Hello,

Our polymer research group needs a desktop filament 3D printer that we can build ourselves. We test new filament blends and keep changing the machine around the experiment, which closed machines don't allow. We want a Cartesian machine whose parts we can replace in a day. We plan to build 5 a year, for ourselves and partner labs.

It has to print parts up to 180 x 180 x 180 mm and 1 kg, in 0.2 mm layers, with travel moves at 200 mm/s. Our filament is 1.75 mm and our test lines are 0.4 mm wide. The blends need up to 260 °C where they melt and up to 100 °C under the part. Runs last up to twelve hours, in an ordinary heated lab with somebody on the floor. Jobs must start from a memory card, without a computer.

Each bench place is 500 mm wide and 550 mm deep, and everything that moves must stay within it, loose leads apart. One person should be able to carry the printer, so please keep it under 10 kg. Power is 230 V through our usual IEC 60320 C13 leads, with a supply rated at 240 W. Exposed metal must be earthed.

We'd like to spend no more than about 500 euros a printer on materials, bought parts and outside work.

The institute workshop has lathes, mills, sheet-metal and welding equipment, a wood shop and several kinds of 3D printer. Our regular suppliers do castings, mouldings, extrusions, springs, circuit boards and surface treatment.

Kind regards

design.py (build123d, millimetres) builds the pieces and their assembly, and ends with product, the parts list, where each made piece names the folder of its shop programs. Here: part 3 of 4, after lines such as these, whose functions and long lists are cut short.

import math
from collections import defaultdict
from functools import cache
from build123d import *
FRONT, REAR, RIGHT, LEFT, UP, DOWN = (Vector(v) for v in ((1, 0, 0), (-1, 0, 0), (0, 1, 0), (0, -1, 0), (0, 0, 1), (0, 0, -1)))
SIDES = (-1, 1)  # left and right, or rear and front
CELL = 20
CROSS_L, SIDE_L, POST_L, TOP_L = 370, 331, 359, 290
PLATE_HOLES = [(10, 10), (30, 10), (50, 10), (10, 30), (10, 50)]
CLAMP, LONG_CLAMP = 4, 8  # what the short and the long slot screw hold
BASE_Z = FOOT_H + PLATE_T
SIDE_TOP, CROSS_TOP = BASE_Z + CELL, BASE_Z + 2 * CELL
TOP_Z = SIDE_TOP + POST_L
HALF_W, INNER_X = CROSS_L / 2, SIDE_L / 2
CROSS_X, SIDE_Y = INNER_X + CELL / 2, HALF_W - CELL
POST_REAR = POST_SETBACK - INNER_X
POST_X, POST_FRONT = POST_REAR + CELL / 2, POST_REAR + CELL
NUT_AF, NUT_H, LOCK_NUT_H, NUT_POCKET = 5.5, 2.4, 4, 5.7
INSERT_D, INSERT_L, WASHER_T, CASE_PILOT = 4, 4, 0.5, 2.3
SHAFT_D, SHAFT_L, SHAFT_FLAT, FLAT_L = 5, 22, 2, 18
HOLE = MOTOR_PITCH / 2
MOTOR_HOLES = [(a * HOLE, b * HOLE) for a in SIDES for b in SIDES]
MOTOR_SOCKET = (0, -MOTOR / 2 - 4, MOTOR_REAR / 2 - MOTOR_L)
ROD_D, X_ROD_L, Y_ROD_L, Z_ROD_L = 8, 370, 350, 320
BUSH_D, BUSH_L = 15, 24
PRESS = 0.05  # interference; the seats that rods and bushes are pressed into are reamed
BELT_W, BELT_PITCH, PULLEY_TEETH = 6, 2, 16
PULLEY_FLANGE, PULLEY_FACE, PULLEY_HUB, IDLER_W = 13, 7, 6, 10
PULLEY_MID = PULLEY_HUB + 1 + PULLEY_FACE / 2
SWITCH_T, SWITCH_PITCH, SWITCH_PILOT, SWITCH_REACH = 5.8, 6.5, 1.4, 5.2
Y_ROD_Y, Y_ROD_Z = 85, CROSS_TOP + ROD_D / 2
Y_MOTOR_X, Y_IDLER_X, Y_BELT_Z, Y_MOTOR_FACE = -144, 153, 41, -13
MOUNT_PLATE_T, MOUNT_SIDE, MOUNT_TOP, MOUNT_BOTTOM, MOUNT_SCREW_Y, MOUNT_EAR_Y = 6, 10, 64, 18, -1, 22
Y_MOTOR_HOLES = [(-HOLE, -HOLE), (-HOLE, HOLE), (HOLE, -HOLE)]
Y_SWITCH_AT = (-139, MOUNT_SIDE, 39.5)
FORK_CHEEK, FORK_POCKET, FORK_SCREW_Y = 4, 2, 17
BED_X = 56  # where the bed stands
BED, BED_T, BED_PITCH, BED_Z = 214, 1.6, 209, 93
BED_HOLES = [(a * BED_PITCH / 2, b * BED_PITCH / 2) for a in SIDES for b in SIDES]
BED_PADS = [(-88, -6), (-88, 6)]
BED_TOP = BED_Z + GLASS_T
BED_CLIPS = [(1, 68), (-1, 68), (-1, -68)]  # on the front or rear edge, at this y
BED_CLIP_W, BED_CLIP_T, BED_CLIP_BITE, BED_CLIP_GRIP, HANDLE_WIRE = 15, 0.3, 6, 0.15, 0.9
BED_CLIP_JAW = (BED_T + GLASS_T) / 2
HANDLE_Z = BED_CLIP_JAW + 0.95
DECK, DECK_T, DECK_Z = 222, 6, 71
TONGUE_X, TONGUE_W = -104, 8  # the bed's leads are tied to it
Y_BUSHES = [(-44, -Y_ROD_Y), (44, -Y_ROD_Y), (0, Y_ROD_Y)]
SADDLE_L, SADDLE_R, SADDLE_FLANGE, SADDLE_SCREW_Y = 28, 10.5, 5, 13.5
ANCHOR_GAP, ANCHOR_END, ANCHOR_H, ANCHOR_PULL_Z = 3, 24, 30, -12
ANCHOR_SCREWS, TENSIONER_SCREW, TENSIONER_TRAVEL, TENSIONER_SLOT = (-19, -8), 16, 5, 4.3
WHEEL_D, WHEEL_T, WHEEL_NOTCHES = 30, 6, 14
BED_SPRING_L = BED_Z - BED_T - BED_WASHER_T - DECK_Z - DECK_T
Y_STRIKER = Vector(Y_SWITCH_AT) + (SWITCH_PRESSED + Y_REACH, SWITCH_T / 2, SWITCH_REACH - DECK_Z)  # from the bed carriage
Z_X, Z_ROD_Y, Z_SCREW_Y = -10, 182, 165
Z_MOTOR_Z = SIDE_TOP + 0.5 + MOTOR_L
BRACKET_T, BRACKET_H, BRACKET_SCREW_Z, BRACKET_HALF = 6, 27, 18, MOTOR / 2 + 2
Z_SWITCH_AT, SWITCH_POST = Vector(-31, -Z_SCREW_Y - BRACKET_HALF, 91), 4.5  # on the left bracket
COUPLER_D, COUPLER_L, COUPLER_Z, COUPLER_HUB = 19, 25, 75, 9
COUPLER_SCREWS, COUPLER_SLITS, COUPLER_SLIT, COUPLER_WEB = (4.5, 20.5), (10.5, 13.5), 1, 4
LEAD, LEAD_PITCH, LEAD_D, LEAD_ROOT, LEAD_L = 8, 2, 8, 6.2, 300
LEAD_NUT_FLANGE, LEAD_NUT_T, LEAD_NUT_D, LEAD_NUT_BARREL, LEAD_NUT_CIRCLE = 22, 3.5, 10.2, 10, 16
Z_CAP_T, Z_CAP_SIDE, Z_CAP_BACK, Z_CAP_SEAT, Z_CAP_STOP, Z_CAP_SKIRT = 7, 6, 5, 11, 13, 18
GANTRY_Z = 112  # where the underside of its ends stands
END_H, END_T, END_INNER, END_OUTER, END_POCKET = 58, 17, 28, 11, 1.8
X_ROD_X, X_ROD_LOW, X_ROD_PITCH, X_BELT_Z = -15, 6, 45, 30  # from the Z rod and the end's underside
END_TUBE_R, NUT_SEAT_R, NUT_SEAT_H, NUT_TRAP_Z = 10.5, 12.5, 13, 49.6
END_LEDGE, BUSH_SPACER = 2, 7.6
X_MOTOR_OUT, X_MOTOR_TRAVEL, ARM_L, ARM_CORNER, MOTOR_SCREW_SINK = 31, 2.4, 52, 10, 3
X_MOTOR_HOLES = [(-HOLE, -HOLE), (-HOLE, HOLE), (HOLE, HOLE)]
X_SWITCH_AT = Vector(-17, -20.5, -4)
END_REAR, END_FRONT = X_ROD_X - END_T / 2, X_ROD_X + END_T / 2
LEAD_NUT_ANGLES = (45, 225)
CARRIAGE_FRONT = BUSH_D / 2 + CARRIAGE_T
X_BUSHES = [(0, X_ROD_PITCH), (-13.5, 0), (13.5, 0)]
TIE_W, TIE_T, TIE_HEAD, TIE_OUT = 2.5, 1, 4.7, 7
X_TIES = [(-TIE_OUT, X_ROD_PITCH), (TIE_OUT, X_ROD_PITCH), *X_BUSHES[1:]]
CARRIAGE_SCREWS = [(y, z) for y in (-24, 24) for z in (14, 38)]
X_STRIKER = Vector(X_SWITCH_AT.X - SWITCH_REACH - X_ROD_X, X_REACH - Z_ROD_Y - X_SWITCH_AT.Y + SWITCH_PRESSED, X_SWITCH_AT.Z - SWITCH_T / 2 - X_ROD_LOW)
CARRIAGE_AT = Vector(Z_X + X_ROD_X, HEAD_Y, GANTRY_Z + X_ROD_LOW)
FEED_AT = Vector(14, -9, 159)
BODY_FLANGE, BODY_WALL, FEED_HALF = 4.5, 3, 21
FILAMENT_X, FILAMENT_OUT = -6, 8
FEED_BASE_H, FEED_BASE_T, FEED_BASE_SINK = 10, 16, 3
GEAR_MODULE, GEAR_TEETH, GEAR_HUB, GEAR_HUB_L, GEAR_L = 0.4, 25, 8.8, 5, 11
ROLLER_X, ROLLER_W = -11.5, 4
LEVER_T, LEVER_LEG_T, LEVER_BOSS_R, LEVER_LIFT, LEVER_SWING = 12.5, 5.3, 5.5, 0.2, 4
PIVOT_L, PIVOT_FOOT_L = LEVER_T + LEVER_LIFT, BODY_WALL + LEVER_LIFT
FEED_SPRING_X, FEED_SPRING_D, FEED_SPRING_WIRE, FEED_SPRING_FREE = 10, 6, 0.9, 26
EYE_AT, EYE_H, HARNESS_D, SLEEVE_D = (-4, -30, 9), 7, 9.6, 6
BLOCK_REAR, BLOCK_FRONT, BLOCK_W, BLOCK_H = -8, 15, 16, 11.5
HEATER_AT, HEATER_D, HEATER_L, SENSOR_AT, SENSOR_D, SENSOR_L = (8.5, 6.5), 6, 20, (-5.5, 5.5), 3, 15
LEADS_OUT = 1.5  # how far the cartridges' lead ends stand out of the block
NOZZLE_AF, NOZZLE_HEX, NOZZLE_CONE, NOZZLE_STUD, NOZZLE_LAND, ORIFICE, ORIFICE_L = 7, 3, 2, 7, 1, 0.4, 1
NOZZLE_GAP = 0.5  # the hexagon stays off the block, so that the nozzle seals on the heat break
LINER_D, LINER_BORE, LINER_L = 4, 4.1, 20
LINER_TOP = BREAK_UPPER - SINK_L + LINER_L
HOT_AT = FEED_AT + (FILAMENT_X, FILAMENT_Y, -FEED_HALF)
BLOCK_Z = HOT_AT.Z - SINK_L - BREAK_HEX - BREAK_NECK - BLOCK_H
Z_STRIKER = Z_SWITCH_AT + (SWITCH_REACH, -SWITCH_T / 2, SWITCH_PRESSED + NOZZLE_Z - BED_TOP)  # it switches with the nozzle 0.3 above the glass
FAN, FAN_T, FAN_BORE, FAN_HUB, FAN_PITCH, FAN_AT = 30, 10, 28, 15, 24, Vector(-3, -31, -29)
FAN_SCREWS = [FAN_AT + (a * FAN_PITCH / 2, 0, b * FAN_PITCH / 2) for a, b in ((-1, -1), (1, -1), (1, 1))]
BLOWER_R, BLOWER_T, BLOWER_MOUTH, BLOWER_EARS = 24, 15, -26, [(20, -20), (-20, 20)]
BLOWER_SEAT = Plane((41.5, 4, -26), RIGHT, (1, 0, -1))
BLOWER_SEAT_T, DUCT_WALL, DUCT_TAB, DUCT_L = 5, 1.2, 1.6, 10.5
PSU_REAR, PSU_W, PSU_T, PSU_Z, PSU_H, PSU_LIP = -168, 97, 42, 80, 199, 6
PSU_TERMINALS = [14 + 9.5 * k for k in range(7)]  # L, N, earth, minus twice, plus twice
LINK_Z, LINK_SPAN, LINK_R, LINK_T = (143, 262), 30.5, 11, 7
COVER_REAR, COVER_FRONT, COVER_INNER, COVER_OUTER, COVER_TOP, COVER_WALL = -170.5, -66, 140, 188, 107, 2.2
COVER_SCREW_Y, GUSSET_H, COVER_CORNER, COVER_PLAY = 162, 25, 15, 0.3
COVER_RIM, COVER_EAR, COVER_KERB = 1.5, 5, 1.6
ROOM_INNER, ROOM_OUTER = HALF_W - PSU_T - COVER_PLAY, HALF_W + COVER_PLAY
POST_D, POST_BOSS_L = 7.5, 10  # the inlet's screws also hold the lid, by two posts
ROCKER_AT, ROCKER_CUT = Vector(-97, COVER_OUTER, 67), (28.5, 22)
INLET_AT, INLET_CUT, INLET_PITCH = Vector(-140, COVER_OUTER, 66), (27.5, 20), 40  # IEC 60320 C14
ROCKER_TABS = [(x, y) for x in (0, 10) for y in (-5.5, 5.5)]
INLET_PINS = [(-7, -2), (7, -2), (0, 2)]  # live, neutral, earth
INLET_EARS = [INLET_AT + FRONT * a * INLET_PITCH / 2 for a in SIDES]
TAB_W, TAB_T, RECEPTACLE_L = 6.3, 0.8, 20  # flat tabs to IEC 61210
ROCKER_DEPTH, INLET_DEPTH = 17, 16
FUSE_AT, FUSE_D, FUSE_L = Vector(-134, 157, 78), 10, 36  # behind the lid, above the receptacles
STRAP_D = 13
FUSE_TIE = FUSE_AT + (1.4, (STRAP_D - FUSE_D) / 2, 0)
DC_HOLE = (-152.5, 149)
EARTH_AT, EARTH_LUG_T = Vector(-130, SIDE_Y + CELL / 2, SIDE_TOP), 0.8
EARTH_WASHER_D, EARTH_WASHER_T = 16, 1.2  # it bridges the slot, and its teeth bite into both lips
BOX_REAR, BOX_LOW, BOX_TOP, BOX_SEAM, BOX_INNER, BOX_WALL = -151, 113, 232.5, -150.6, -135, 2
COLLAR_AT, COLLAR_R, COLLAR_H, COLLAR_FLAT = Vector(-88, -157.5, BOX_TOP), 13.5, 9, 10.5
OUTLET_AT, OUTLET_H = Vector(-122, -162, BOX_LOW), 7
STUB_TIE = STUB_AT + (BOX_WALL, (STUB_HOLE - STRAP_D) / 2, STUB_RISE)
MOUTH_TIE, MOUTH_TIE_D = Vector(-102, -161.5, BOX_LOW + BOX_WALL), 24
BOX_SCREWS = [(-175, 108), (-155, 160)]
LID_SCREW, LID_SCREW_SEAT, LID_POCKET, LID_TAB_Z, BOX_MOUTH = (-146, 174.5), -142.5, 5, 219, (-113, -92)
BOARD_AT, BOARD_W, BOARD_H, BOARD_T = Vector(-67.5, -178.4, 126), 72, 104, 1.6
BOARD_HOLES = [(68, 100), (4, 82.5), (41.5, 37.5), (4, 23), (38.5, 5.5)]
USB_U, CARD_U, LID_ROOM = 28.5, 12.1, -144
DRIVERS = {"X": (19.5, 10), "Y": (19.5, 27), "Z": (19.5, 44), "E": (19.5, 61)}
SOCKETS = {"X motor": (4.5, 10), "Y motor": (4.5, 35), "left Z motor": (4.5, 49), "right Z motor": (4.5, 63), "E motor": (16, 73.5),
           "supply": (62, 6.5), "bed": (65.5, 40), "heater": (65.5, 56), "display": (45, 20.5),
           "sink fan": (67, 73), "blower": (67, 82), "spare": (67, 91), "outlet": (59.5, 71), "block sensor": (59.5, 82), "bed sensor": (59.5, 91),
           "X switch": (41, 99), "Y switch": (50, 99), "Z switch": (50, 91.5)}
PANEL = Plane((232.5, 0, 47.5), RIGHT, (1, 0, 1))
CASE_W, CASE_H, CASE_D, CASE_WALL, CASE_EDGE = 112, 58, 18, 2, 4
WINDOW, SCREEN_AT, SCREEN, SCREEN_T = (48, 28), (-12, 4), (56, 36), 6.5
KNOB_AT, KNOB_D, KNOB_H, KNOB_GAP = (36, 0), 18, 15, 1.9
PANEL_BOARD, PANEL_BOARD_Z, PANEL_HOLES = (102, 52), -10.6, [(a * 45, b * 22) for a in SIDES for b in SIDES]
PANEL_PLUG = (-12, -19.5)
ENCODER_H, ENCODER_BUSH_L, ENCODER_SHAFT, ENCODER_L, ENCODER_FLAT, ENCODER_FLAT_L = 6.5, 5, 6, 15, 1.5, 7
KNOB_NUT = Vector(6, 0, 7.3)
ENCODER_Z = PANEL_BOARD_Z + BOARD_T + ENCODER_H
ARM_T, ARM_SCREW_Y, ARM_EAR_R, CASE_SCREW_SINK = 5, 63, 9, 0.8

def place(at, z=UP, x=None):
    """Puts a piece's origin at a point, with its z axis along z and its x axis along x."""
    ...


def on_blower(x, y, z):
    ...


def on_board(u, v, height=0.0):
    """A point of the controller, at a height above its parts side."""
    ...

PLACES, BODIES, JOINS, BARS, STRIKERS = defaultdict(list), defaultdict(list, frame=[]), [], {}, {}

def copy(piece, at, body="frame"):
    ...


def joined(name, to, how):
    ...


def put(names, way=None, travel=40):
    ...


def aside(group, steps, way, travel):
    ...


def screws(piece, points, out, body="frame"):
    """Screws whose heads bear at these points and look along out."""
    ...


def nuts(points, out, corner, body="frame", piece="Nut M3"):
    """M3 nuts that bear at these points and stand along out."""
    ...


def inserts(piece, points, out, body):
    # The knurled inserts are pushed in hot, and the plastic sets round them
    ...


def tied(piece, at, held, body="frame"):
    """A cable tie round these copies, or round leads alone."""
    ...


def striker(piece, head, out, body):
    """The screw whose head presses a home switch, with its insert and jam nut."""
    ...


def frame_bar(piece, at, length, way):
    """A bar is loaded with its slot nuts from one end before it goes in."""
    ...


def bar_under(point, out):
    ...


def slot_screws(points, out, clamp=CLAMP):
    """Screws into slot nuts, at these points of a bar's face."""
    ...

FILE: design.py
def joining_plates(corners, out):
    """Each plate is given by its corner and the ways of its two legs."""
    plates = [copy("Joining plate", place(at, out, u if u.cross(v).dot(out) > 0 else v)) for at, u, v in corners]
    holes = [at + u * a + v * b for at, u, v in corners for a, b in PLATE_HOLES[out == DOWN:]]
    return [put(plates, out), slot_screws(holes, out)]


def motor(at, body, rotor, shaft=None):
    return put([copy("Motor caps", at, body), copy("Motor stator", at, body), copy("Motor shaft", shaft or at, rotor)])


def motor_place(at, way, socket):
    return place(at, way, way.cross(socket))


def pulley(at, hub, way, rotor):
    """On the shaft of the motor at this place; hub is how far out the hub's end lies."""
    shaft = Plane(at)
    seat = place(shaft.origin + shaft.z_dir * hub, shaft.z_dir * way, shaft.x_dir)
    return [put(copy("Pulley", seat, rotor), shaft.z_dir),
            *[set_screw("Set screw M3x3", seat * Rot(0, 0, angle) * Pos(r + 3, 0, PULLEY_HUB / 2), rotor) for angle, r in ((0, SHAFT_FLAT), (90, SHAFT_D / 2))]]


def set_screw(piece, at, body):
    """Its socket lies at this place and looks along the place's x axis."""
    return screws(piece, [at.position], Plane(at).x_dir, body)


def home_switch(at, body):
    plane = Plane(at)
    return [put([copy("Home switch", at, body), copy("Switch lever", at, body)], plane.z_dir, 10),
            screws("Switch screw", [plane.from_local_coords((a * SWITCH_PITCH / 2, 0, SWITCH_T)) for a in SIDES], plane.z_dir, body)]


CORNERS = [(a, b) for a in SIDES for b in SIDES]
CLIP_Z = BASE_Z + CELL / 2
CLIPS = [(Vector(52, CELL - SIDE_Y, CLIP_Z), RIGHT), (Vector(112, CELL - SIDE_Y, CLIP_Z), RIGHT), (Vector(INNER_X, -126, CLIP_Z), REAR)]


def build_frame():
    steps = []
    for a in SIDES:
        steps += frame_bar("Cross bar", place((a * CROSS_X, 0, SIDE_TOP), RIGHT, UP), CROSS_L, FRONT * a)
        if a < 0:
            for b in SIDES:
                steps += frame_bar("Side bar", place((0, b * SIDE_Y, BASE_Z + CELL / 2), FRONT, RIGHT), SIDE_L, FRONT)
    steps += joining_plates([(Vector(a * (INNER_X + CELL), b * HALF_W, BASE_Z), REAR * a, LEFT * b) for a, b in CORNERS], DOWN)
    feet = [Vector(a * CROSS_X, b * (HALF_W - CELL / 2), 0) for a, b in CORNERS]
    steps += [put([copy("Foot", Pos(at)) for at in feet], DOWN), slot_screws([at + UP * BASE_Z for at in feet], DOWN, LONG_CLAMP)]
    corners = [(Vector(a * INNER_X, b * (HALF_W - CELL / 2), SIDE_TOP), REAR * a) for a, b in CORNERS]
    steps.append(put([copy("Corner block", place(at, UP, way)) for at, way in corners], UP))
    steps.append(slot_screws([at + way * CELL / 2 for at, way in corners], UP))
    steps += [slot_screws([at + UP * CELL / 2 for at, way in corners if way == out], out) for out in (FRONT, REAR)]
    for b in SIDES:
        steps += frame_bar("Upright", place((POST_X, b * SIDE_Y, SIDE_TOP + POST_L / 2), UP, RIGHT), POST_L, UP)
        for c in SIDES:
            steps += joining_plates([(Vector(POST_FRONT, b * SIDE_Y + c * CELL, BASE_Z), REAR, UP)], RIGHT * c)
    steps += frame_bar("Top bar", place((POST_X, 0, TOP_Z - CELL), RIGHT, UP), TOP_L, UP)
    steps += joining_plates([(Vector(POST_REAR, b * SIDE_Y, TOP_Z), LEFT * b, DOWN) for b in SIDES], REAR)
    for b in SIDES:
        ends = [Vector(a * CROSS_X, b * HALF_W, SIDE_TOP) for a in SIDES]
        steps.append(put([joined(copy("End cap", place(at, RIGHT * b, UP)), bar_under(at, RIGHT * b), "glue") for at in ends], RIGHT * b))
    for at, out in CLIPS:  # the slot holds each clip by its T foot; its neck only drags there, to keep its place
        plane, _, fittings = BARS[bar_under(at, out)]
        fittings.append(joined(copy("Cable clip", place(at, out, plane.z_dir)), bar_under(at, out), "press"))
    return steps


Y_MOTOR = motor_place((Y_MOTOR_X, Y_MOTOR_FACE, Y_BELT_Z), RIGHT, FRONT)
Y_IDLER = Vector(Y_IDLER_X, 0, Y_BELT_Z)
Y_SWITCH = place(Y_SWITCH_AT, RIGHT, UP)
DECK_AT = Vector(BED_X, 0, DECK_Z)


def build_bed():
    top, steps = DECK_AT + UP * DECK_T, [put(copy("Bed carriage", Pos(DECK_AT), "bed"))]
    for k, (x, y) in enumerate(Y_BUSHES):
        at = Vector(BED_X + x, y, Y_ROD_Z)
        saddle, bush = copy("Bush saddle", place(at, RIGHT, UP), "bed"), copy("Ball bush", place(at, FRONT), "bed")
        ties = [tied("Saddle tie", place(at + FRONT * a * TIE_OUT, RIGHT, UP), (bush, saddle), "bed") for a in SIDES]
        steps += aside(f"saddle {k + 1}", [put(saddle), put(bush, DOWN), *ties], DOWN, 20)
    holes = [top + (x, y + b * SADDLE_SCREW_Y, 0) for x, y in Y_BUSHES for b in SIDES]
    steps += [screws("Cap screw M3x16", holes, UP, "bed"), nuts([at + DOWN * (DECK_T + SADDLE_FLANGE) for at in holes], DOWN, FRONT, "bed", "Lock nut M3")]
    holder, tensioner, slot = copy("Y belt holder", Pos(DECK_AT), "bed"), copy("Y belt tensioner", Pos(DECK_AT), "bed"), top + FRONT * TENSIONER_SCREW
    steps += aside("y belt holder", [put(holder), inserts(holder, [DECK_AT + FRONT * x for x in ANCHOR_SCREWS], UP, "bed"), *striker(holder, DECK_AT + Y_STRIKER, REAR, "bed")], DOWN, 20)
    steps.append(screws("Cap screw M3x10", [top + FRONT * x for x in ANCHOR_SCREWS], UP, "bed"))
    steps += aside("y belt tensioner", [put(tensioner), inserts(tensioner, [slot + DOWN * DECK_T], UP, "bed"), inserts(tensioner, [DECK_AT + (ANCHOR_GAP, 0, ANCHOR_PULL_Z)], REAR, "bed")], DOWN, 20)
    steps += [put(copy("Washer M3", Pos(slot), "bed"), UP), screws("Cap screw M3x10", [slot + UP * WASHER_T], UP, "bed")]
    steps.append(screws("Cap screw M3x35", [DECK_AT + (-ANCHOR_END, 0, ANCHOR_PULL_Z)], REAR, "bed"))
    return steps + [put([copy("Y rod", place((0, b * Y_ROD_Y, Y_ROD_Z), FRONT)) for b in SIDES], FRONT, Y_ROD_L)]


def build_heated_bed():
    """The levelling screws are fast in the board, and the thumb wheels draw them down against the springs."""
    holes, under = [DECK_AT + (x, y, 0) for x, y in BED_HOLES], Pos(BED_X, 0, BED_Z - BED_T)
    board, seats, steps = copy("Heater board", under, "bed"), [at + UP * (DECK_T + BED_SPRING_L) for at in holes], []
    for k, (at, (a, b)) in enumerate(zip(holes, CORNERS), 1):
        wheel = [put(copy("Thumb wheel", Pos(at + DOWN * WHEEL_T), "bed")), nuts([at + DOWN * (WHEEL_T - NUT_H)], DOWN, FRONT, "bed")]
        steps += aside(f"thumb wheel {k}", wheel, RIGHT * b if a > 0 else REAR, 30)
    springs, washers = [copy("Bed spring", Pos(at + UP * DECK_T), "bed") for at in holes], [copy("Bed washer", Pos(at), "bed") for at in seats]
    JOINS.extend([washer, spring, "rests"] for washer, spring in zip(washers, springs))  # the springs press the board up, as far as the wheels let it
    # The thermistor is stuck on with polyimide tape
    steps += [put(springs, UP), *aside("heated bed", [put(board), put(joined(copy("Bed sensor", under, "bed"), board, "glue"), DOWN),
                                                      screws("Button screw M3x30", [(at.X, at.Y, BED_Z) for at in holes], UP, "bed"),
                                                      put(washers, DOWN), nuts(seats, DOWN, FRONT, "bed", "Lock nut M3") | {"travel": 30}], UP, 40)]
    steps.append(put(joined(copy("Glass plate", Pos(BED_X, 0, BED_Z), "bed"), board, "rests"), UP))
    for a, y in BED_CLIPS:  # each clip holds on to the board, and pinches the glass that lies on it
        at = place((BED_X + a * BED / 2, y, BED_TOP - BED_CLIP_JAW), UP, FRONT * a)
        clip = joined(copy("Bed clip", at, "bed"), board, "clamp")
        steps.append(put([clip, *[copy("Clip handle", at * Pos(-BED_CLIP_BITE, 0, c * HANDLE_Z), "bed") for c in SIDES]], FRONT * a, 15))
    return steps


def build_y_axis():
    axis, outer = Vector(Y_MOTOR_X, 0, Y_BELT_Z), IDLER_W / 2 + FORK_CHEEK
    steps = aside("y drive", [motor(Y_MOTOR, "frame", "y rotor"), *pulley(Y_MOTOR, -PULLEY_MID - Y_MOTOR_FACE, 1, "y rotor"),
                              put(copy("Y motor mount", Pos(axis)), RIGHT),
                              screws("Cap screw M3x10", [axis + (x, Y_MOTOR_FACE + MOUNT_PLATE_T, z) for x, z in Y_MOTOR_HOLES], RIGHT),
                              *home_switch(Y_SWITCH, "frame")], UP, 60)
    steps += [slot_screws([(-CROSS_X, MOUNT_SCREW_Y, CROSS_TOP)], UP, LONG_CLAMP), slot_screws([(-INNER_X, MOUNT_EAR_Y, CROSS_TOP - CELL / 2)], FRONT, LONG_CLAMP)]
    idler = place(Y_IDLER, RIGHT, UP) * Rot(0, 0, 180 / PULLEY_TEETH * ((Y_IDLER_X - Y_MOTOR_X) % BELT_PITCH))
    steps += aside("y idler", [put(copy("Y idler fork", Pos(Y_IDLER))), put([copy("Idler sleeve", idler), copy("Idler wheel", idler, "y idler")], REAR),
                               screws("Cap screw M3x20", [Y_IDLER + RIGHT * outer], RIGHT), nuts([Y_IDLER + LEFT * (outer - FORK_POCKET)], LEFT, FRONT, piece="Lock nut M3")], REAR, 30)
    steps.append(slot_screws([(INNER_X, b * FORK_SCREW_Y, CROSS_TOP - CELL / 2) for b in SIDES], REAR))
    steps += aside("bed", build_bed(), UP, 100)
    for a in SIDES:
        seats = [Vector(a * CROSS_X, b * Y_ROD_Y, CROSS_TOP) for b in SIDES]
        steps += [put([copy("Y rod holder", place(at, UP, REAR * a)) for at in seats], FRONT * a),
                  slot_screws([at + RIGHT * b * CELL / 2 for at in seats for b in SIDES], UP, LONG_CLAMP)]
    return steps + [put(copy("Y belt", place(axis, LEFT, FRONT))) | {"in_place": "wound"}] + build_heated_bed()


Z_MOTORS = {b: motor_place((Z_X, b * Z_SCREW_Y, Z_MOTOR_Z), UP, LEFT * b) for b in SIDES}
HANDS = {-1: "left", 1: "right"}
X_RAIL = Vector(Z_X + X_ROD_X, 0, GANTRY_Z)
X_MOTOR = motor_place((Z_X + END_REAR, -Z_ROD_Y - X_MOTOR_OUT, GANTRY_Z + X_BELT_Z), FRONT, DOWN)
X_IDLER = X_RAIL + (0, Z_SCREW_Y, X_BELT_Z)
X_SWITCH = place((Z_X + X_SWITCH_AT.X, -Z_ROD_Y - X_SWITCH_AT.Y, GANTRY_Z + X_SWITCH_AT.Z), DOWN, REAR)
Z_SWITCH = place(Z_SWITCH_AT, LEFT, FRONT)


def build_gantry_end(b):
    at, seat = Vector(Z_X, b * Z_ROD_Y, GANTRY_Z), Vector(Z_X, b * Z_SCREW_Y, GANTRY_Z + END_H)
    end = copy("X idler end" if b > 0 else "X motor end", Pos(at), "gantry")
    steps, ways = [put(end)], [FRONT.rotate(Axis.Z, b * angle) for angle in LEAD_NUT_ANGLES]
    lower, upper = (joined(copy("Ball bush", Pos(at + UP * (END_LEDGE + z + BUSH_L / 2)), "gantry"), end, "press") for z in (0, BUSH_L + BUSH_SPACER))
    steps += [put(name, UP, END_H) for name in (lower, copy("Bush spacer", Pos(at + UP * (END_LEDGE + BUSH_L)), "gantry"), upper)]
    for way in ways:
        trap = place(seat + way * LEAD_NUT_CIRCLE / 2 + DOWN * (END_H - NUT_TRAP_Z), UP, way.cross(UP))
        steps.append(put(copy("Nut M3", trap, "gantry")) | {"path": [tuple(way * -LEAD_NUT_CIRCLE / 2), (0, 0, 30)]})
    steps += [put(copy("Lead nut", Pos(seat), "gantry"), UP),
              screws("Button screw M3x12", [seat + way * LEAD_NUT_CIRCLE / 2 + UP * LEAD_NUT_T for way in ways], UP, "gantry")]
    if b < 0:
        return end, steps + home_switch(X_SWITCH, "gantry") + striker(end, Z_STRIKER, DOWN, "gantry")
    idler = place(X_IDLER, FRONT, UP)
    return end, steps + [put([copy("Idler sleeve", idler, "gantry"), copy("Idler wheel", idler, "x idler")], LEFT),
                         screws("Cap screw M3x18", [X_IDLER + FRONT * (END_T / 2 - END_POCKET)], FRONT, "gantry"),
                         nuts([X_IDLER + REAR * (END_T / 2 - END_POCKET)], REAR, UP, "gantry", "Lock nut M3")]


def build_gantry():
    (left, left_steps), (right, right_steps) = build_gantry_end(-1), build_gantry_end(1)
    rods = [copy("X rod", place(X_RAIL + UP * z, RIGHT), "gantry") for z in (X_ROD_LOW, X_ROD_LOW + X_ROD_PITCH)]
    JOINS.extend([rod, end, "press"] for rod in rods for end in (left, right))
    bushes = [copy("Ball bush", place(CARRIAGE_AT + (0, y, z), RIGHT), "head") for y, z in X_BUSHES]
    steps = left_steps + [put(rods, RIGHT), put(bushes, RIGHT, X_ROD_L)] + aside("idler end", right_steps, RIGHT, 50)
    steps += aside("x drive", [motor(X_MOTOR, "gantry", "x rotor"), *pulley(X_MOTOR, END_T / 2 + PULLEY_MID, -1, "x rotor")], REAR, 40)
    heads = [X_MOTOR.position + (END_T - MOTOR_SCREW_SINK, -y, z) for y, z in X_MOTOR_HOLES]
    return bushes, steps + [screws("Cap screw M3x18", heads, FRONT, "gantry")]


def build_z_axis(gantry):
    steps, rods = [], {}
    for b, at in Z_MOTORS.items():
        rotor, face = f"{HANDS[b]} z rotor", at.position
        bracket = copy(f"Z bracket {HANDS[b]}", Pos(face))
        unit = [motor(at, "frame", rotor, Pos(face)), put(bracket, UP), screws("Cap screw M3x10", [face + (x, y, BRACKET_T) for x, y in MOTOR_HOLES], UP)]
        steps += aside(f"{HANDS[b]} z drive", unit + (home_switch(Z_SWITCH, "frame") if b < 0 else []), FRONT, 60)
        steps.append(slot_screws([(POST_FRONT, face.Y + c * CELL / 2, face.Z + BRACKET_SCREW_Z) for c in SIDES], FRONT))
        coupler = Pos(face.X, face.Y, COUPLER_Z)
        steps += [put(copy("Coupler", coupler, rotor), UP), put(copy("Lead screw", Pos(face + UP * SHAFT_L), rotor), UP, LEAD_L)]
        steps += [set_screw("Set screw M4x5", coupler * Pos(r + 5, 0, z), rotor) for r, z in zip((SHAFT_FLAT, LEAD_D / 2), COUPLER_SCREWS)]
        rods[b] = joined(copy("Z rod", Pos(Z_X, b * Z_ROD_Y, Z_MOTOR_Z + Z_ROD_L / 2)), bracket, "press")
        steps.append(put(rods[b], UP, Z_ROD_L))
    steps += aside("gantry", gantry, UP, Z_ROD_L)
    for b in SIDES:
        steps += [put(joined(copy(f"Z cap {HANDS[b]}", Pos(Z_X, b * Z_ROD_Y, TOP_Z)), rods[b], "press"), UP),
                  slot_screws([(POST_X, b * HALF_W, TOP_Z - CELL / 2)], RIGHT * b), slot_screws([(POST_FRONT, b * (SIDE_Y - CELL / 2), TOP_Z - Z_CAP_STOP)], FRONT)]
    return steps


FEED_MOTOR = motor_place(FEED_AT, LEFT, FRONT)
FEEDER = Plane(FEED_AT + LEFT * BODY_WALL, FRONT, LEFT)
HEATER_BLOCK = Vector(HOT_AT.X, HOT_AT.Y, BLOCK_Z)
SINK_FAN = place(FEED_AT + FAN_AT, LEFT, FRONT)
BLOWER = Pos(FEED_AT) * BLOWER_SEAT.location
ROLLER_Z = FILAMENT_OUT - ROLLER_W / 2


def on_feeder(x, y, z):
    return FEEDER.from_local_coords((x, y, z))

def build_hot_end():
    """The feeder's base carries the hot end: heat sink, heat break and nozzle are each tightened by their hexagon, from below."""
    sink, heater = copy("Heat sink", Pos(HOT_AT), "head"), [put(copy("Heater block", Pos(HEATER_BLOCK), "head"))]
    for piece, (x, z), d, length in (("Heater cartridge", HEATER_AT, HEATER_D, HEATER_L), ("Block sensor", SENSOR_AT, SENSOR_D, SENSOR_L)):
        heater += [put(copy(piece, place(HEATER_BLOCK + (x, length - BLOCK_W / 2 - LEADS_OUT, z), LEFT), "head"), LEFT),
                   screws("Set screw M3x3", [HEATER_BLOCK + (x, 0, z - d / 2 - 3)], DOWN, "head")]
    nozzle = HEATER_BLOCK + DOWN * NOZZLE_GAP
    return [screws("Cap screw M3x20", [on_feeder(a * HOLE, -HOLE, FEED_BASE_T - FEED_BASE_SINK) for a in SIDES], LEFT, "head"),
            put(sink, DOWN, 50), put(copy("Guide tube", Pos(HOT_AT + UP * (LINER_TOP - LINER_L)), "head"), DOWN), put(copy("Heat break", Pos(nozzle + UP * NOZZLE_STUD), "head"), DOWN),
            *aside("heater", heater, DOWN, 20), put(copy("Nozzle", Pos(nozzle), "head"), DOWN)]


def build_head(bushes):
    body = copy("Extruder body", Pos(FEED_AT), "head")
    ears, slope = [FEED_AT + on_blower(x, y, 0) for x, y in BLOWER_EARS], BLOWER_SEAT.z_dir
    steps = [put(body), inserts(body, [CARRIAGE_AT + (CARRIAGE_FRONT, y, z) for y, z in CARRIAGE_SCREWS], REAR, "head"),
             inserts(body, ears, slope, "head"), put(copy("Feeder base", FEEDER.location, "head"), UP, 50)]
    gear = FEED_MOTOR * Pos(0, 0, BODY_WALL)
    steps += aside("feed drive", [motor(FEED_MOTOR, "head", "feed rotor"), put(copy("Drive gear", gear, "feed rotor"), LEFT),
                                  set_screw("Set screw M3x3", gear * Pos(SHAFT_FLAT + 3, 0, GEAR_HUB_L / 2), "feed rotor")], RIGHT, 50)
    steps += build_hot_end()
    roller, pivot = place(on_feeder(ROLLER_X, 0, ROLLER_Z), LEFT), place(on_feeder(-HOLE, HOLE, -BODY_WALL), LEFT)
    lever = [put(copy("Feeder lever", FEEDER.location * Pos(0, 0, LEVER_LIFT), "lever")),
             put(copy("Washer M3", roller * Pos(0, 0, -WASHER_T), "lever"), LEFT),
             put([copy("Roller hub", roller, "lever"), copy("Roller", roller, "roller")], LEFT),
             screws("Button screw M3x8", [on_feeder(ROLLER_X, 0, ROLLER_Z + ROLLER_W)], LEFT, "lever"),
             put(copy("Pivot bush", pivot, "head"), RIGHT)]
    steps += [{"group": "lever", "steps": lever}, put("@lever") | {"path": [tuple(LEFT * PIVOT_FOOT_L), (0, 0, 50)]}]
    steps += [put(copy("Washer M3", pivot * Pos(0, 0, PIVOT_FOOT_L + PIVOT_L), "head")) | {"path": [(0, -1, 0), (0, 0, 20)]},
              screws("Cap screw M3x20", [on_feeder(-HOLE, HOLE, LEVER_LIFT + PIVOT_L + WASHER_T)], LEFT, "head"),
              put(copy("Nut M3", Pos(FEED_SPRING_AT + DOWN * NUT_H), "head"), LEFT),  # it locks the lever's stop screw
              put(copy("Feed spring", Pos(FEED_SPRING_AT), "head"), FRONT),
              screws("Cap screw M3x40", [on_feeder(FEED_SPRING_X, FEED_HALF, FILAMENT_OUT)], UP, "head"),
              put([copy("Sink fan", SINK_FAN, "head"), copy("Sink fan rotor", SINK_FAN, "fan rotor")], LEFT),
              screws("Case screw", [FEED_AT + at + LEFT * FAN_T for at in FAN_SCREWS], LEFT, "head"),
              put([copy("Blower", BLOWER, "head"), copy("Blower wheel", BLOWER, "blower wheel")], slope),
              put(copy("Fan duct", BLOWER, "head"), slope),
              screws("Cap screw M3x20", [at + slope * (BLOWER_T + tab) for at, tab in zip(ears, (DUCT_TAB, 0))], slope, "head")]
    carriage = copy("X carriage", Pos(CARRIAGE_AT), "head")
    steps += aside("carriage", [put(carriage), *striker(carriage, CARRIAGE_AT + X_STRIKER, LEFT, "head")], REAR, 40)
    steps.append(screws("Cap screw M3x10", [CARRIAGE_AT + (BUSH_D / 2, y, z) for y, z in CARRIAGE_SCREWS], REAR, "head"))
    ties = [tied("Bush tie", Pos(CARRIAGE_AT + (0, y, z)), (bush, carriage), "head") for (y, z), bush in zip(X_TIES, bushes[:1] + bushes)]
    return aside("head", steps, FRONT, 80) + ties + [put(copy("X belt", place(X_MOTOR.position + FRONT * END_T / 2, FRONT, RIGHT), "gantry")) | {"in_place": "wound"}]


FEED_SPRING_AT = on_feeder(FEED_SPRING_X, FEED_BASE_H - FEED_HALF + NUT_H, FILAMENT_OUT)
PSU_AT = Vector(PSU_REAR, HALF_W, PSU_Z)
INLET, ROCKER = place(INLET_AT, RIGHT, REAR), place(ROCKER_AT, RIGHT, REAR)
INLET_TABS = [INLET * Pos(x, y, -INLET_DEPTH) for x, y in INLET_PINS]
SWITCH_TABS = [ROCKER * Pos(x, y, -ROCKER_DEPTH) for x, y in ROCKER_TABS]
EARTH_LUG = place(EARTH_AT + UP * EARTH_WASHER_T, UP, LEFT)
CONTROLLER = place(BOARD_AT, RIGHT, REAR)


def build_supply():
    cover, fuse = copy("Supply cover", Pos()), copy("Fuse holder", place(FUSE_AT + REAR * FUSE_L / 2, FRONT))
    inlet, rocker = copy("Mains inlet", INLET), joined(copy("Rocker switch", ROCKER), cover, "snap")
    receptacles = [joined(copy("Tab receptacle", at), on, "press") for on, tabs in ((inlet, INLET_TABS), (rocker, SWITCH_TABS)) for at in tabs]
    steps = [put(copy("Earth washer", Pos(EARTH_AT)), UP), put(copy("Earth lug", EARTH_LUG), UP), slot_screws([EARTH_AT], UP, round(EARTH_WASHER_T + EARTH_LUG_T))]
    steps += aside("supply cover", [put(cover), put(inlet, RIGHT), put([rocker, copy("Rocker", ROCKER, "rocker")], RIGHT), put(receptacles, LEFT),
                                   put(fuse, LEFT), tied("Strap tie", place(FUSE_TIE, FRONT, LEFT), (fuse, cover))], UP, 80)
    return steps + [slot_screws([(-CROSS_X, COVER_SCREW_Y, CROSS_TOP)], UP), tied("Supply tie", place((*DC_HOLE, CROSS_TOP + COVER_WALL), UP, RIGHT), ()),
                    put([copy(f"Supply {part}", Pos(PSU_AT)) for part in ("chassis", "hood", "board")], UP, 60),
                    put([copy("Supply link", place((POST_X, HALF_W, z), RIGHT, REAR)) for z in LINK_Z], RIGHT),
                    slot_screws([(POST_X, HALF_W, z) for z in LINK_Z], RIGHT),
                    screws("Button screw M4x8", [(POST_X - LINK_SPAN, HALF_W + CLAMP, z) for z in LINK_Z], RIGHT)]


def build_box():
    heads = [on_board(u, v) for u, v in BOARD_HOLES]
    steps = [put(copy("Box", Pos()))]
    board = copy("Controller", CONTROLLER)
    steps += [put(board) | {"path": [(0, 1.5, 0), (0, 0, -4.5), (0, 60, 0)]}, screws("Cap screw M3x8", heads, RIGHT), nuts([(at.X, NUT_H - HALF_W, at.Z) for at in heads], LEFT, UP),
              put([joined(copy("Stepper driver", CONTROLLER * Pos(u, v, BOARD_T)), board, "solder") for u, v in DRIVERS.values()], RIGHT, 60)]
    upper = {"put": slot_screws([(POST_REAR, *BOX_SCREWS[1])], REAR)["put"], "path": [(-20, 0, 0), (0, 40, 0)]}
    return aside("box", steps, REAR, 60) + [slot_screws([(POST_REAR, *BOX_SCREWS[0])], REAR) | {"travel": 120}, upper]


def build_lids():
    lid = copy("Supply lid", Pos())
    posts = inserts(lid, [(at.X, ROOM_OUTER - POST_BOSS_L, at.Z) for at in INLET_EARS], RIGHT, "frame")
    return [{"group": "supply lid", "steps": [put(lid), posts]}, put("@supply lid") | {"path": [(0, 0, COVER_KERB + 0.3), (0, -38, 0)]},
            screws("Countersunk screw M3x20", [at + RIGHT * 3 for at in INLET_EARS], RIGHT),
            put(copy("Box lid", Pos()), RIGHT), slot_screws([(POST_X, CELL - SIDE_Y, LID_TAB_Z)], RIGHT),
            screws("Cap screw M3x40", [(LID_SCREW[0], LID_SCREW_SEAT, LID_SCREW[1])], RIGHT), nuts([(LID_SCREW[0], LID_POCKET - HALF_W, LID_SCREW[1])], LEFT, UP)]


def build_display():
    at, out = PANEL.location, PANEL.z_dir
    board, encoder = copy("Display board", at * Pos(0, 0, PANEL_BOARD_Z)), at * Pos(*KNOB_AT, ENCODER_Z)
    shaft = copy("Encoder shaft", encoder, "knob")
    steps = [put(copy("Display case", at))]
    steps += aside("display board", [put(board), put(joined(copy("Screen", at * Pos(*SCREEN_AT, PANEL_BOARD_Z + BOARD_T)), board, "solder"), out),
                                     put([joined(copy("Encoder", encoder), board, "solder"), shaft], out)], -out, 40)
    steps += [put([copy("Display spacer", at * Pos(x, y, -CASE_D)) for x, y in PANEL_HOLES], -out), put(copy("Display back", at), -out),
              screws("Case screw", [PANEL.from_local_coords((x, y, CASE_SCREW_SINK - CASE_D - CASE_WALL)) for x, y in PANEL_HOLES], -out)]
    knob = at * Pos(*KNOB_AT, KNOB_GAP)
    steps += aside("knob", [put(copy("Knob", knob, "knob")), put(copy("Nut M3", knob * place(KNOB_NUT, REAR, UP), "knob"), -out)], out, 20)
    steps.append(set_screw("Set screw M3x6", knob * Pos(ENCODER_FLAT + 6, 0, KNOB_NUT.Z), "knob"))
    return aside("display", steps, FRONT, 40) + [slot_screws([(INNER_X + CELL, b * ARM_SCREW_Y, BASE_Z + CELL / 2) for b in SIDES], FRONT, LONG_CLAMP)]


def build_printer():
    steps = build_frame() + build_supply() + build_y_axis()
    bushes, gantry = build_gantry()
    return steps + build_z_axis(gantry) + build_head(bushes) + build_box() + build_display() + build_wiring() + build_lids()


# ---------------------------------------------------------------- wiring

BLACK, RED, BROWN, BLUE, GREEN, GREY = (f"{colour} plastic" for colour in ("black", "red", "brown", "blue", "green", "grey"))
WRAP_T, WRAP_W, WRAP_PITCH, WRAP_FINISH, RIBBON_TURN = 0.6, 11, 14.5, "#c4ccd8 plastic", -15
RISING = [*[COLLAR_AT + UP * z for z in (-7, -1, 4, 10)], (-88, -156, 261), (-84.5, -152.5, 280), (-75.5, -147, 299), (-62, -136, 312), (-47, -124, 320)]
FALLING = [(0.5, -69, 274), (0, -57, 248), (0, -51, 231), (2, -44, 210), (7.5, -40, 192), *[FEED_AT + EYE_AT + UP * z for z in (9, 4, 0, -5)]]
# From collar to eye the harness is 420 long, and the far upper corner takes 345; the slack stands in a bow
ARCH = [(-26, -112, 337), (-12, -104, 362), (10, -95, 376), (31, -88, 364), (33, -83, 337), (17, -80, 313), (5, -76, 294)]
HANGING = [*[OUTLET_AT + UP * z for z in (12, 7, 3, -2)], (-123, -165, 88), (-127.5, -178, 68), (-124.5, -200, 49), (-117.5, -222, 32), (-110.5, -243, 17), (-105.5, -262, 8.5), (-103, -282, 5), (-102, -300, 4.5)]
BRAID = [(-108, -155, 118), (-108, -153, 104), (-97, -143, 93), (-94, -132, 80), (-106, -127, 74), (-119, -135, 81), (-126, -147, 83), (-127, -158, 73), (-122, -165, 59), (-108, -172, 47), (-93, -171, 48), (-90, -165, 62), (-94, -165, 79), (-91, -175, 94), (-80, -190, 96)]
BED_LOOP = [(-143, -161, 204), (-150, -161, 204), (-161, -161, 204.5), (-176, -149, 210), (-189, -124, 202), (-200, -92, 182), (-197, -51, 150)]
BED_TIE = DECK_AT + (TONGUE_X, 0, math.sqrt(STRAP_D**2 - TONGUE_W**2) / 2)
BED_TAIL = [Vector(-147, -9, 108), Vector(-115, 0, 97), *[DECK_AT + (TONGUE_X + x, 0, DECK_T + 1.9) for x in (-20, -8, 4)]]
LOOSE = [(-110, -161, 118), (-112, -156, 106), (-123, -137, 103), (-145, -127, 102), (-162, -125, 96), (-178, -125, 85), (-189, -127, 64), (-195, -138, 40), (-196, -152, 18), (-197, -172, 5)]
FAN_PLUG, OUTLET_PLUG = place((-197, -184, 0), UP, LEFT), place((-102, -312, 0), UP, LEFT)


def bundle_planes(points):
    """Planes square to a route at its points, with as little twist as may be."""
    points, across = [Vector(p) for p in points], Vector(1, -1, 0.2)
    for k, at in enumerate(points):
        ahead = sum(((b - a).normalized() for a, b in zip(points[max(k - 1, 0):k + 1], points[max(k - 1, 0) + 1:k + 2])), Vector()).normalized()
        across = (across - ahead * across.dot(ahead)).normalized()
        yield Plane(at, across, ahead)


def make_wrap(route):
    """Spiral wrap round a bundle, with its ends cut square; in the frame's axes."""
    path, outer = Edge.make_spline([Vector(p) for p in route]), (HARNESS_D + PRESS) / 2
    last = round(12 * path.length / WRAP_PITCH)
    planes, wide = list(bundle_planes([path @ (k / last) for k in range(last + 1)])), round(12 * WRAP_W / WRAP_PITCH)
    rims = [[planes[min(max(k + shift, 0), last)].from_local_coords(Vector(r, 0, 0).rotate(Axis.Z, -30 * k)) for k in range(1 - wide, last)]
            for shift, r in ((wide, outer), (0, outer), (0, outer - WRAP_T), (wide, outer - WRAP_T))]
    edges = [Edge.make_spline(rim, parameters=list(range(len(rim)))) for rim in rims]
    sides = [Face.make_surface_from_curves(edges[k - 1], edges[k]) for k in range(4)]
    ends = [Face.make_surface_from_curves(Edge.make_line(rims[0][k], rims[1][k]), Edge.make_line(rims[3][k], rims[2][k])) for k in (0, -1)]
    return Solid(Shell(sides + ends))


def build_wiring():
    """A tie behind each opening takes the pull off the plugs."""
    steps = [put([copy("Fan plug", FAN_PLUG), copy("Outlet plug", OUTLET_PLUG)], UP, 20)]
    for name, body, grip, tie in (("Box", "frame", "Box-1", place(COLLAR_AT + DOWN * BOX_WALL, DOWN, REAR)), ("Head", "head", "Extruder body-1", place(FEED_AT + EYE_AT, DOWN, LEFT)),
                                  ("Outlet", "frame", "Box-1", place(OUTLET_AT + UP * OUTLET_H, UP, REAR))):
        wrap = joined(copy(f"{name} wrap", Pos(), body), grip, "press")
        steps += [put(wrap) | {"in_place": "wound"}, tied("Wrap tie", tie, [wrap], body)]
    return steps + [tied("Strap tie", place(STUB_TIE, FRONT, UP), ["Box-1"]), tied("Mouth tie", Pos(MOUTH_TIE), ["Box-1"]),
                    tied("Strap tie", place(BED_TIE + REAR * TIE_HEAD / 2, FRONT, RIGHT), ["Bed carriage-1"], "bed")]


def beside(route, angle, out):
    """A lead's own way in a bundle."""
    return [plane.from_local_coords(Vector(out, 0, 0).rotate(Axis.Z, angle)) for plane in bundle_planes(route)]


def cable(d, finishes, fixed, body=None, moving=(), turn=0):
    """Cores side by side, one for each finish: through points on the frame, then through points on a moving body."""
    bodies, route = ["frame"] * len(fixed) + [body] * len(moving), [*fixed, *moving]
    return [{"d": d, "finish": finish, "through": [[on, [round(v, 2) for v in plane.origin], [round(v, 3) for v in plane.z_dir]]
                                                   for on, plane in zip(bodies, bundle_planes(beside(route, turn, d * (k - (len(finishes) - 1) / 2))))]}
            for k, finish in enumerate(finishes)]


def out_of(socket, to):
    """From a socket of the controller in a bow toward a point in the box."""
    start = on_board(*SOCKETS[socket])
    top = start + RIGHT * 20
    bow = (2 * top + Vector(to)) / 3
    return [start, top, Vector(bow.X, LID_ROOM, bow.Z)]


def down_from(socket, x, y):
    """From a socket out through the mouth in the bottom of the box."""
    return [*out_of(socket, (x, y, BOX_LOW)), Vector(x, y, BOX_LOW + 5), Vector(x, y, BOX_LOW - 8)]


def into(motor_at, straight=10):
    return [Plane(motor_at).from_local_coords(Vector(MOTOR_SOCKET) + (0, -out, 0)) for out in (straight, 0)]


def into_switch(at, out):
    return [Plane(at).from_local_coords((0, -y, SWITCH_T / 2)) for y in (out, 5)]


def mains_cables():
    live, neutral, earth, neutral_out, live_out, neutral_in, live_in = ([(tab * Pos(0, 0, -z)).position for z in (9, RECEPTACLE_L)] for tab in INLET_TABS + SWITCH_TABS)
    terminal = [[PSU_AT + (x, -y, 8) for y in (27, 20)] for x in PSU_TERMINALS]
    fuse = [[FUSE_AT + FRONT * a * (FUSE_L / 2 + out) for out in (3, 0)] for a in SIDES]
    lug = [(EARTH_LUG * Pos(x, 0, 2)).position for x in (21, 14)]
    return [*cable(2.2, [BROWN], [*live, (-133.5, 146.5, 66), (-136, 144.2, 72), (-144, 144.2, 77), (-155, 144.5, 78), (-161.5, 149.5, 78), (-160.5, 155, 78), *fuse[0]]),
            *cable(2.2, [BROWN], [*fuse[1][::-1], (-107, 154, 81), (-106, 148, 81), (-106.5, 144.5, 77), (-107, 146.5, 73), *live_in[::-1]]),
            *cable(2.2, [BLUE], [*neutral, (-145, 146.3, 62.5), (-139, 144.2, 60), (-120, 144.2, 59.5), (-112.5, 144.2, 60.3), (-108.3, 146.6, 61.2), *neutral_in[::-1]]),
            *cable(2.2, [BROWN], [*live_out, (-97, 146.3, 74.5), (-98, 144.2, 82), (-106, 144.2, 93), (-125, 144.2, 95.5), (-146, 145, 95), (-153, 151, 90), *terminal[0]]),
            *cable(2.2, [BLUE], [*neutral_out, (-95, 146.3, 62.5), (-91, 144.2, 69), (-91, 145.5, 84), (-103, 148, 94), (-120, 148, 95), (-137, 148.5, 93.5), (-143.5, 152.5, 89.5), *terminal[1]]),
            *cable(2.2, [GREEN], [*earth, (-140, 147.3, 71), (-139.5, 146.8, 77), (-138, 151, 84.5), *terminal[2]]),
            *cable(2.2, [GREEN], [*terminal[2][::-1], (-140, 154.5, 86.5), (-150, 154, 84.5), (-155, 153.2, 77), (-153.5, 152.5, 67), *[(DC_HOLE[0], DC_HOLE[1] + 3, z) for z in (58, 52)], (-145, 150, 42), (-134, 148.5, 37.5), *lug])]


def frame_cables():
    dc_way = [(DC_HOLE[0], DC_HOLE[1] - 1, z) for z in (74, 60, 52)] + [(-152, 140, 37), (-153, 127, 17), (-147, 104, 7), (-134, 74, 4), (-119, 50, 4), (-110, 0, 4), (-110, -70, 6), (-111, -118, 28), (-106, -146, 64)]
    dc_way += down_from("supply", -102, -166)[::-1]
    leads = []
    for k, terminal in enumerate(PSU_TERMINALS[3::2]):
        screw = [PSU_AT + (terminal, -y, 8) for y in (20, 28)]
        leads += cable(3.4, [BLACK], [*screw, (screw[0].X - 8, 150 - 2 * k, 87 + 3 * k), (-146, 150 - 2 * k, 82 + 4 * k), *beside(dc_way, 180 * k, 1.7)])
    clips = [at + out * 3.5 for at, out in CLIPS]
    plug = [PANEL.from_local_coords((*PANEL_PLUG, z)) for z in (PANEL_BOARD_Z, -CASE_D - 6)]
    leads += cable(3.2, [BLACK], [*down_from("Y motor", -103, -154), (-106, -146, 72), (-100, -126, 38), (-93, -92, 24), (-94, -58, 32), *into(Y_MOTOR)])
    leads += cable(3.2, [BLACK], [*down_from("left Z motor", -95, -154), (-96, -148, 80), (-84, -133, 52), (-58, -122, 38), (-24, -120, 38), *into(Z_MOTORS[-1])])
    leads += cable(3.2, [BLACK], [*down_from("right Z motor", -99, -154), (-101, -146, 75), (-94, -126, 38), (-82, -80, 8), (-64, 10, 3), (-32, 92, 16), *into(Z_MOTORS[1])])
    leads += cable(1.2, [BLACK] * 2, [*down_from("Y switch", -104, -159), (-109, -146, 70), (-108, -122, 32), (-116, -70, 10), (-136, -10, 6), (-150, 11, 13), (-153, 13, 30),
                                      *into_switch(Y_SWITCH, 9)])
    leads += cable(1.2, [BLACK] * 2, [*down_from("Z switch", -95, -167), (-89, -166, 93), (-74, -177, 83), (-58, -189, 78), (-40, -191, 76), (-33, -191, 78), *into_switch(Z_SWITCH, 9)])
    leads += cable(1.2, [GREY] * 10, [*down_from("display", -99, -161), (-97, -146, 72), (-86, -132, 34), (-50, -136, CLIP_Z), (10, -141, CLIP_Z), clips[0], clips[1], (150, -141, CLIP_Z),
                                      clips[2] + LEFT * 6, clips[2] + RIGHT * 6, (159, -80, CLIP_Z), (156, -40, 14), (168, -16, 6), (192, -12, 5), (207, -12, 9), *plug[::-1]], turn=RIBBON_TURN)
    leads += cable(1.2, [RED, BLACK], [*out_of("spare", LOOSE[0]), *LOOSE, FAN_PLUG.position + UP * 2])
    for k, (d, finish) in enumerate(((4, BLACK), (3.6, RED), (2.6, "yellow plastic"))):
        leads += cable(d, [finish], [*beside(out_of("outlet", HANGING[0]) + HANGING, 120 * k, 4.15 - d / 2), OUTLET_PLUG.position + (4 * k - 4, 0, 3)])
    return leads


def moving_cables():
    leads = cable(5, [BLACK], [*out_of("X motor", BRAID[0]), *BRAID], "gantry", into(X_MOTOR, 12))
    leads += cable(1.2, [BLACK] * 2, [*out_of("X switch", BRAID[0]), *beside(BRAID, 90, 3.5)], "gantry", [(-47, -193, 104), (-35, -186, 105), *into_switch(X_SWITCH, 14)])
    for k, (x, y) in enumerate(BED_PADS):
        leads += cable(3, ["red silicone"], beside(out_of("bed", BED_LOOP[0]) + BED_LOOP, 180 * k, 1.6), "bed",
                       [*[at + RIGHT * y / 4 for at in BED_TAIL], (BED_X + x - 4, y / 2, BED_Z - 10), (BED_X + x, y, BED_Z - BED_T)])
    leads += cable(0.9, ["white silicone"] * 2, beside(out_of("bed sensor", BED_LOOP[0]) + BED_LOOP, 90, 2.2), "bed",
                   [*[at + UP * 2.2 for at in BED_TAIL], (-20, 0, 88), (BED_X - 6, 0, BED_Z - BED_T - 1)])
    leads += [wrap | {"through": wrap["through"][1:3]} for wrap in cable(7.5, [WRAP_FINISH], BED_LOOP[-2:], "bed", BED_TAIL[:2])]
    heater, sensor = (HEATER_BLOCK + (x, -BLOCK_W / 2 - LEADS_OUT, z) for x, z in (HEATER_AT, SENSOR_AT))
    head = {"heater": (1.8, ["red silicone"] * 2, [(15, -38, 158), (28, -37, 154), (34, -37, 141), (34, -39, 120), (27, -42, 110), heater + (2, -9, 0), heater]),
            "block sensor": (0.9, ["white silicone"] * 2, [(15, -42, 157), (26, -43, 153), (30.5, -44, 141), (30.5, -46, 119), (20, -48, 109), sensor + (2, -10, 0), sensor]),
            "sink fan": (1.1, [RED, BLACK], [(11, -43, 155), FEED_AT + FAN_AT + (3, -FAN_T / 2, FAN / 2)]),
            "blower": (1.1, [RED, BLACK], [(15, -39, 161), (36, -40, 160), (56, -40, 148), (64, -35, 135), FEED_AT + on_blower(-23, 7, BLOWER_T / 2)]),
            "E motor": (3.2, [BLACK], [(15, -35, 158), (28, -33, 157), (43, -27, 157), (53, -10, 158), (56, 10, 159), *into(FEED_MOTOR)])}
    # Between the wraps a braided sleeve draws the leads together: at full lift they pass between top bar and gantry
    route, slack = RISING + ARCH + FALLING, slice(len(RISING), -len(FALLING))
    leads += cable(SLEEVE_D, [BLACK], RISING[-2:], "head", ARCH + FALLING[:2])
    for k, (socket, (d, finishes, tail)) in enumerate(head.items()):
        way = beside(route, 360 * k / len(head), 2.2)
        way[slack] = beside(route, 360 * k / len(head), 1)[slack]
        leads += cable(d, finishes, [*out_of(socket, RISING[0]), *way[:len(RISING)]], "head", [*way[len(RISING):], *tail])
    return leads


def cables():
    return mains_cables() + frame_cables() + moving_cables()


# ---------------------------------------------------------------- the product


def made(material, finish, *names, **more):
    return {name: {"folder": name.lower().replace(" ", "_"), "material": material, "finish": finish, **more} for name in names}


def bought(name, material, finish, grams, **more):
    return {"bought": name, "material": material, "finish": finish, "grams": grams, **more}


def thread(d, pitch, start, end, male=False):
    return {"male": male, "d": d, "pitch": pitch, "from": tuple(start), "to": tuple(end)}
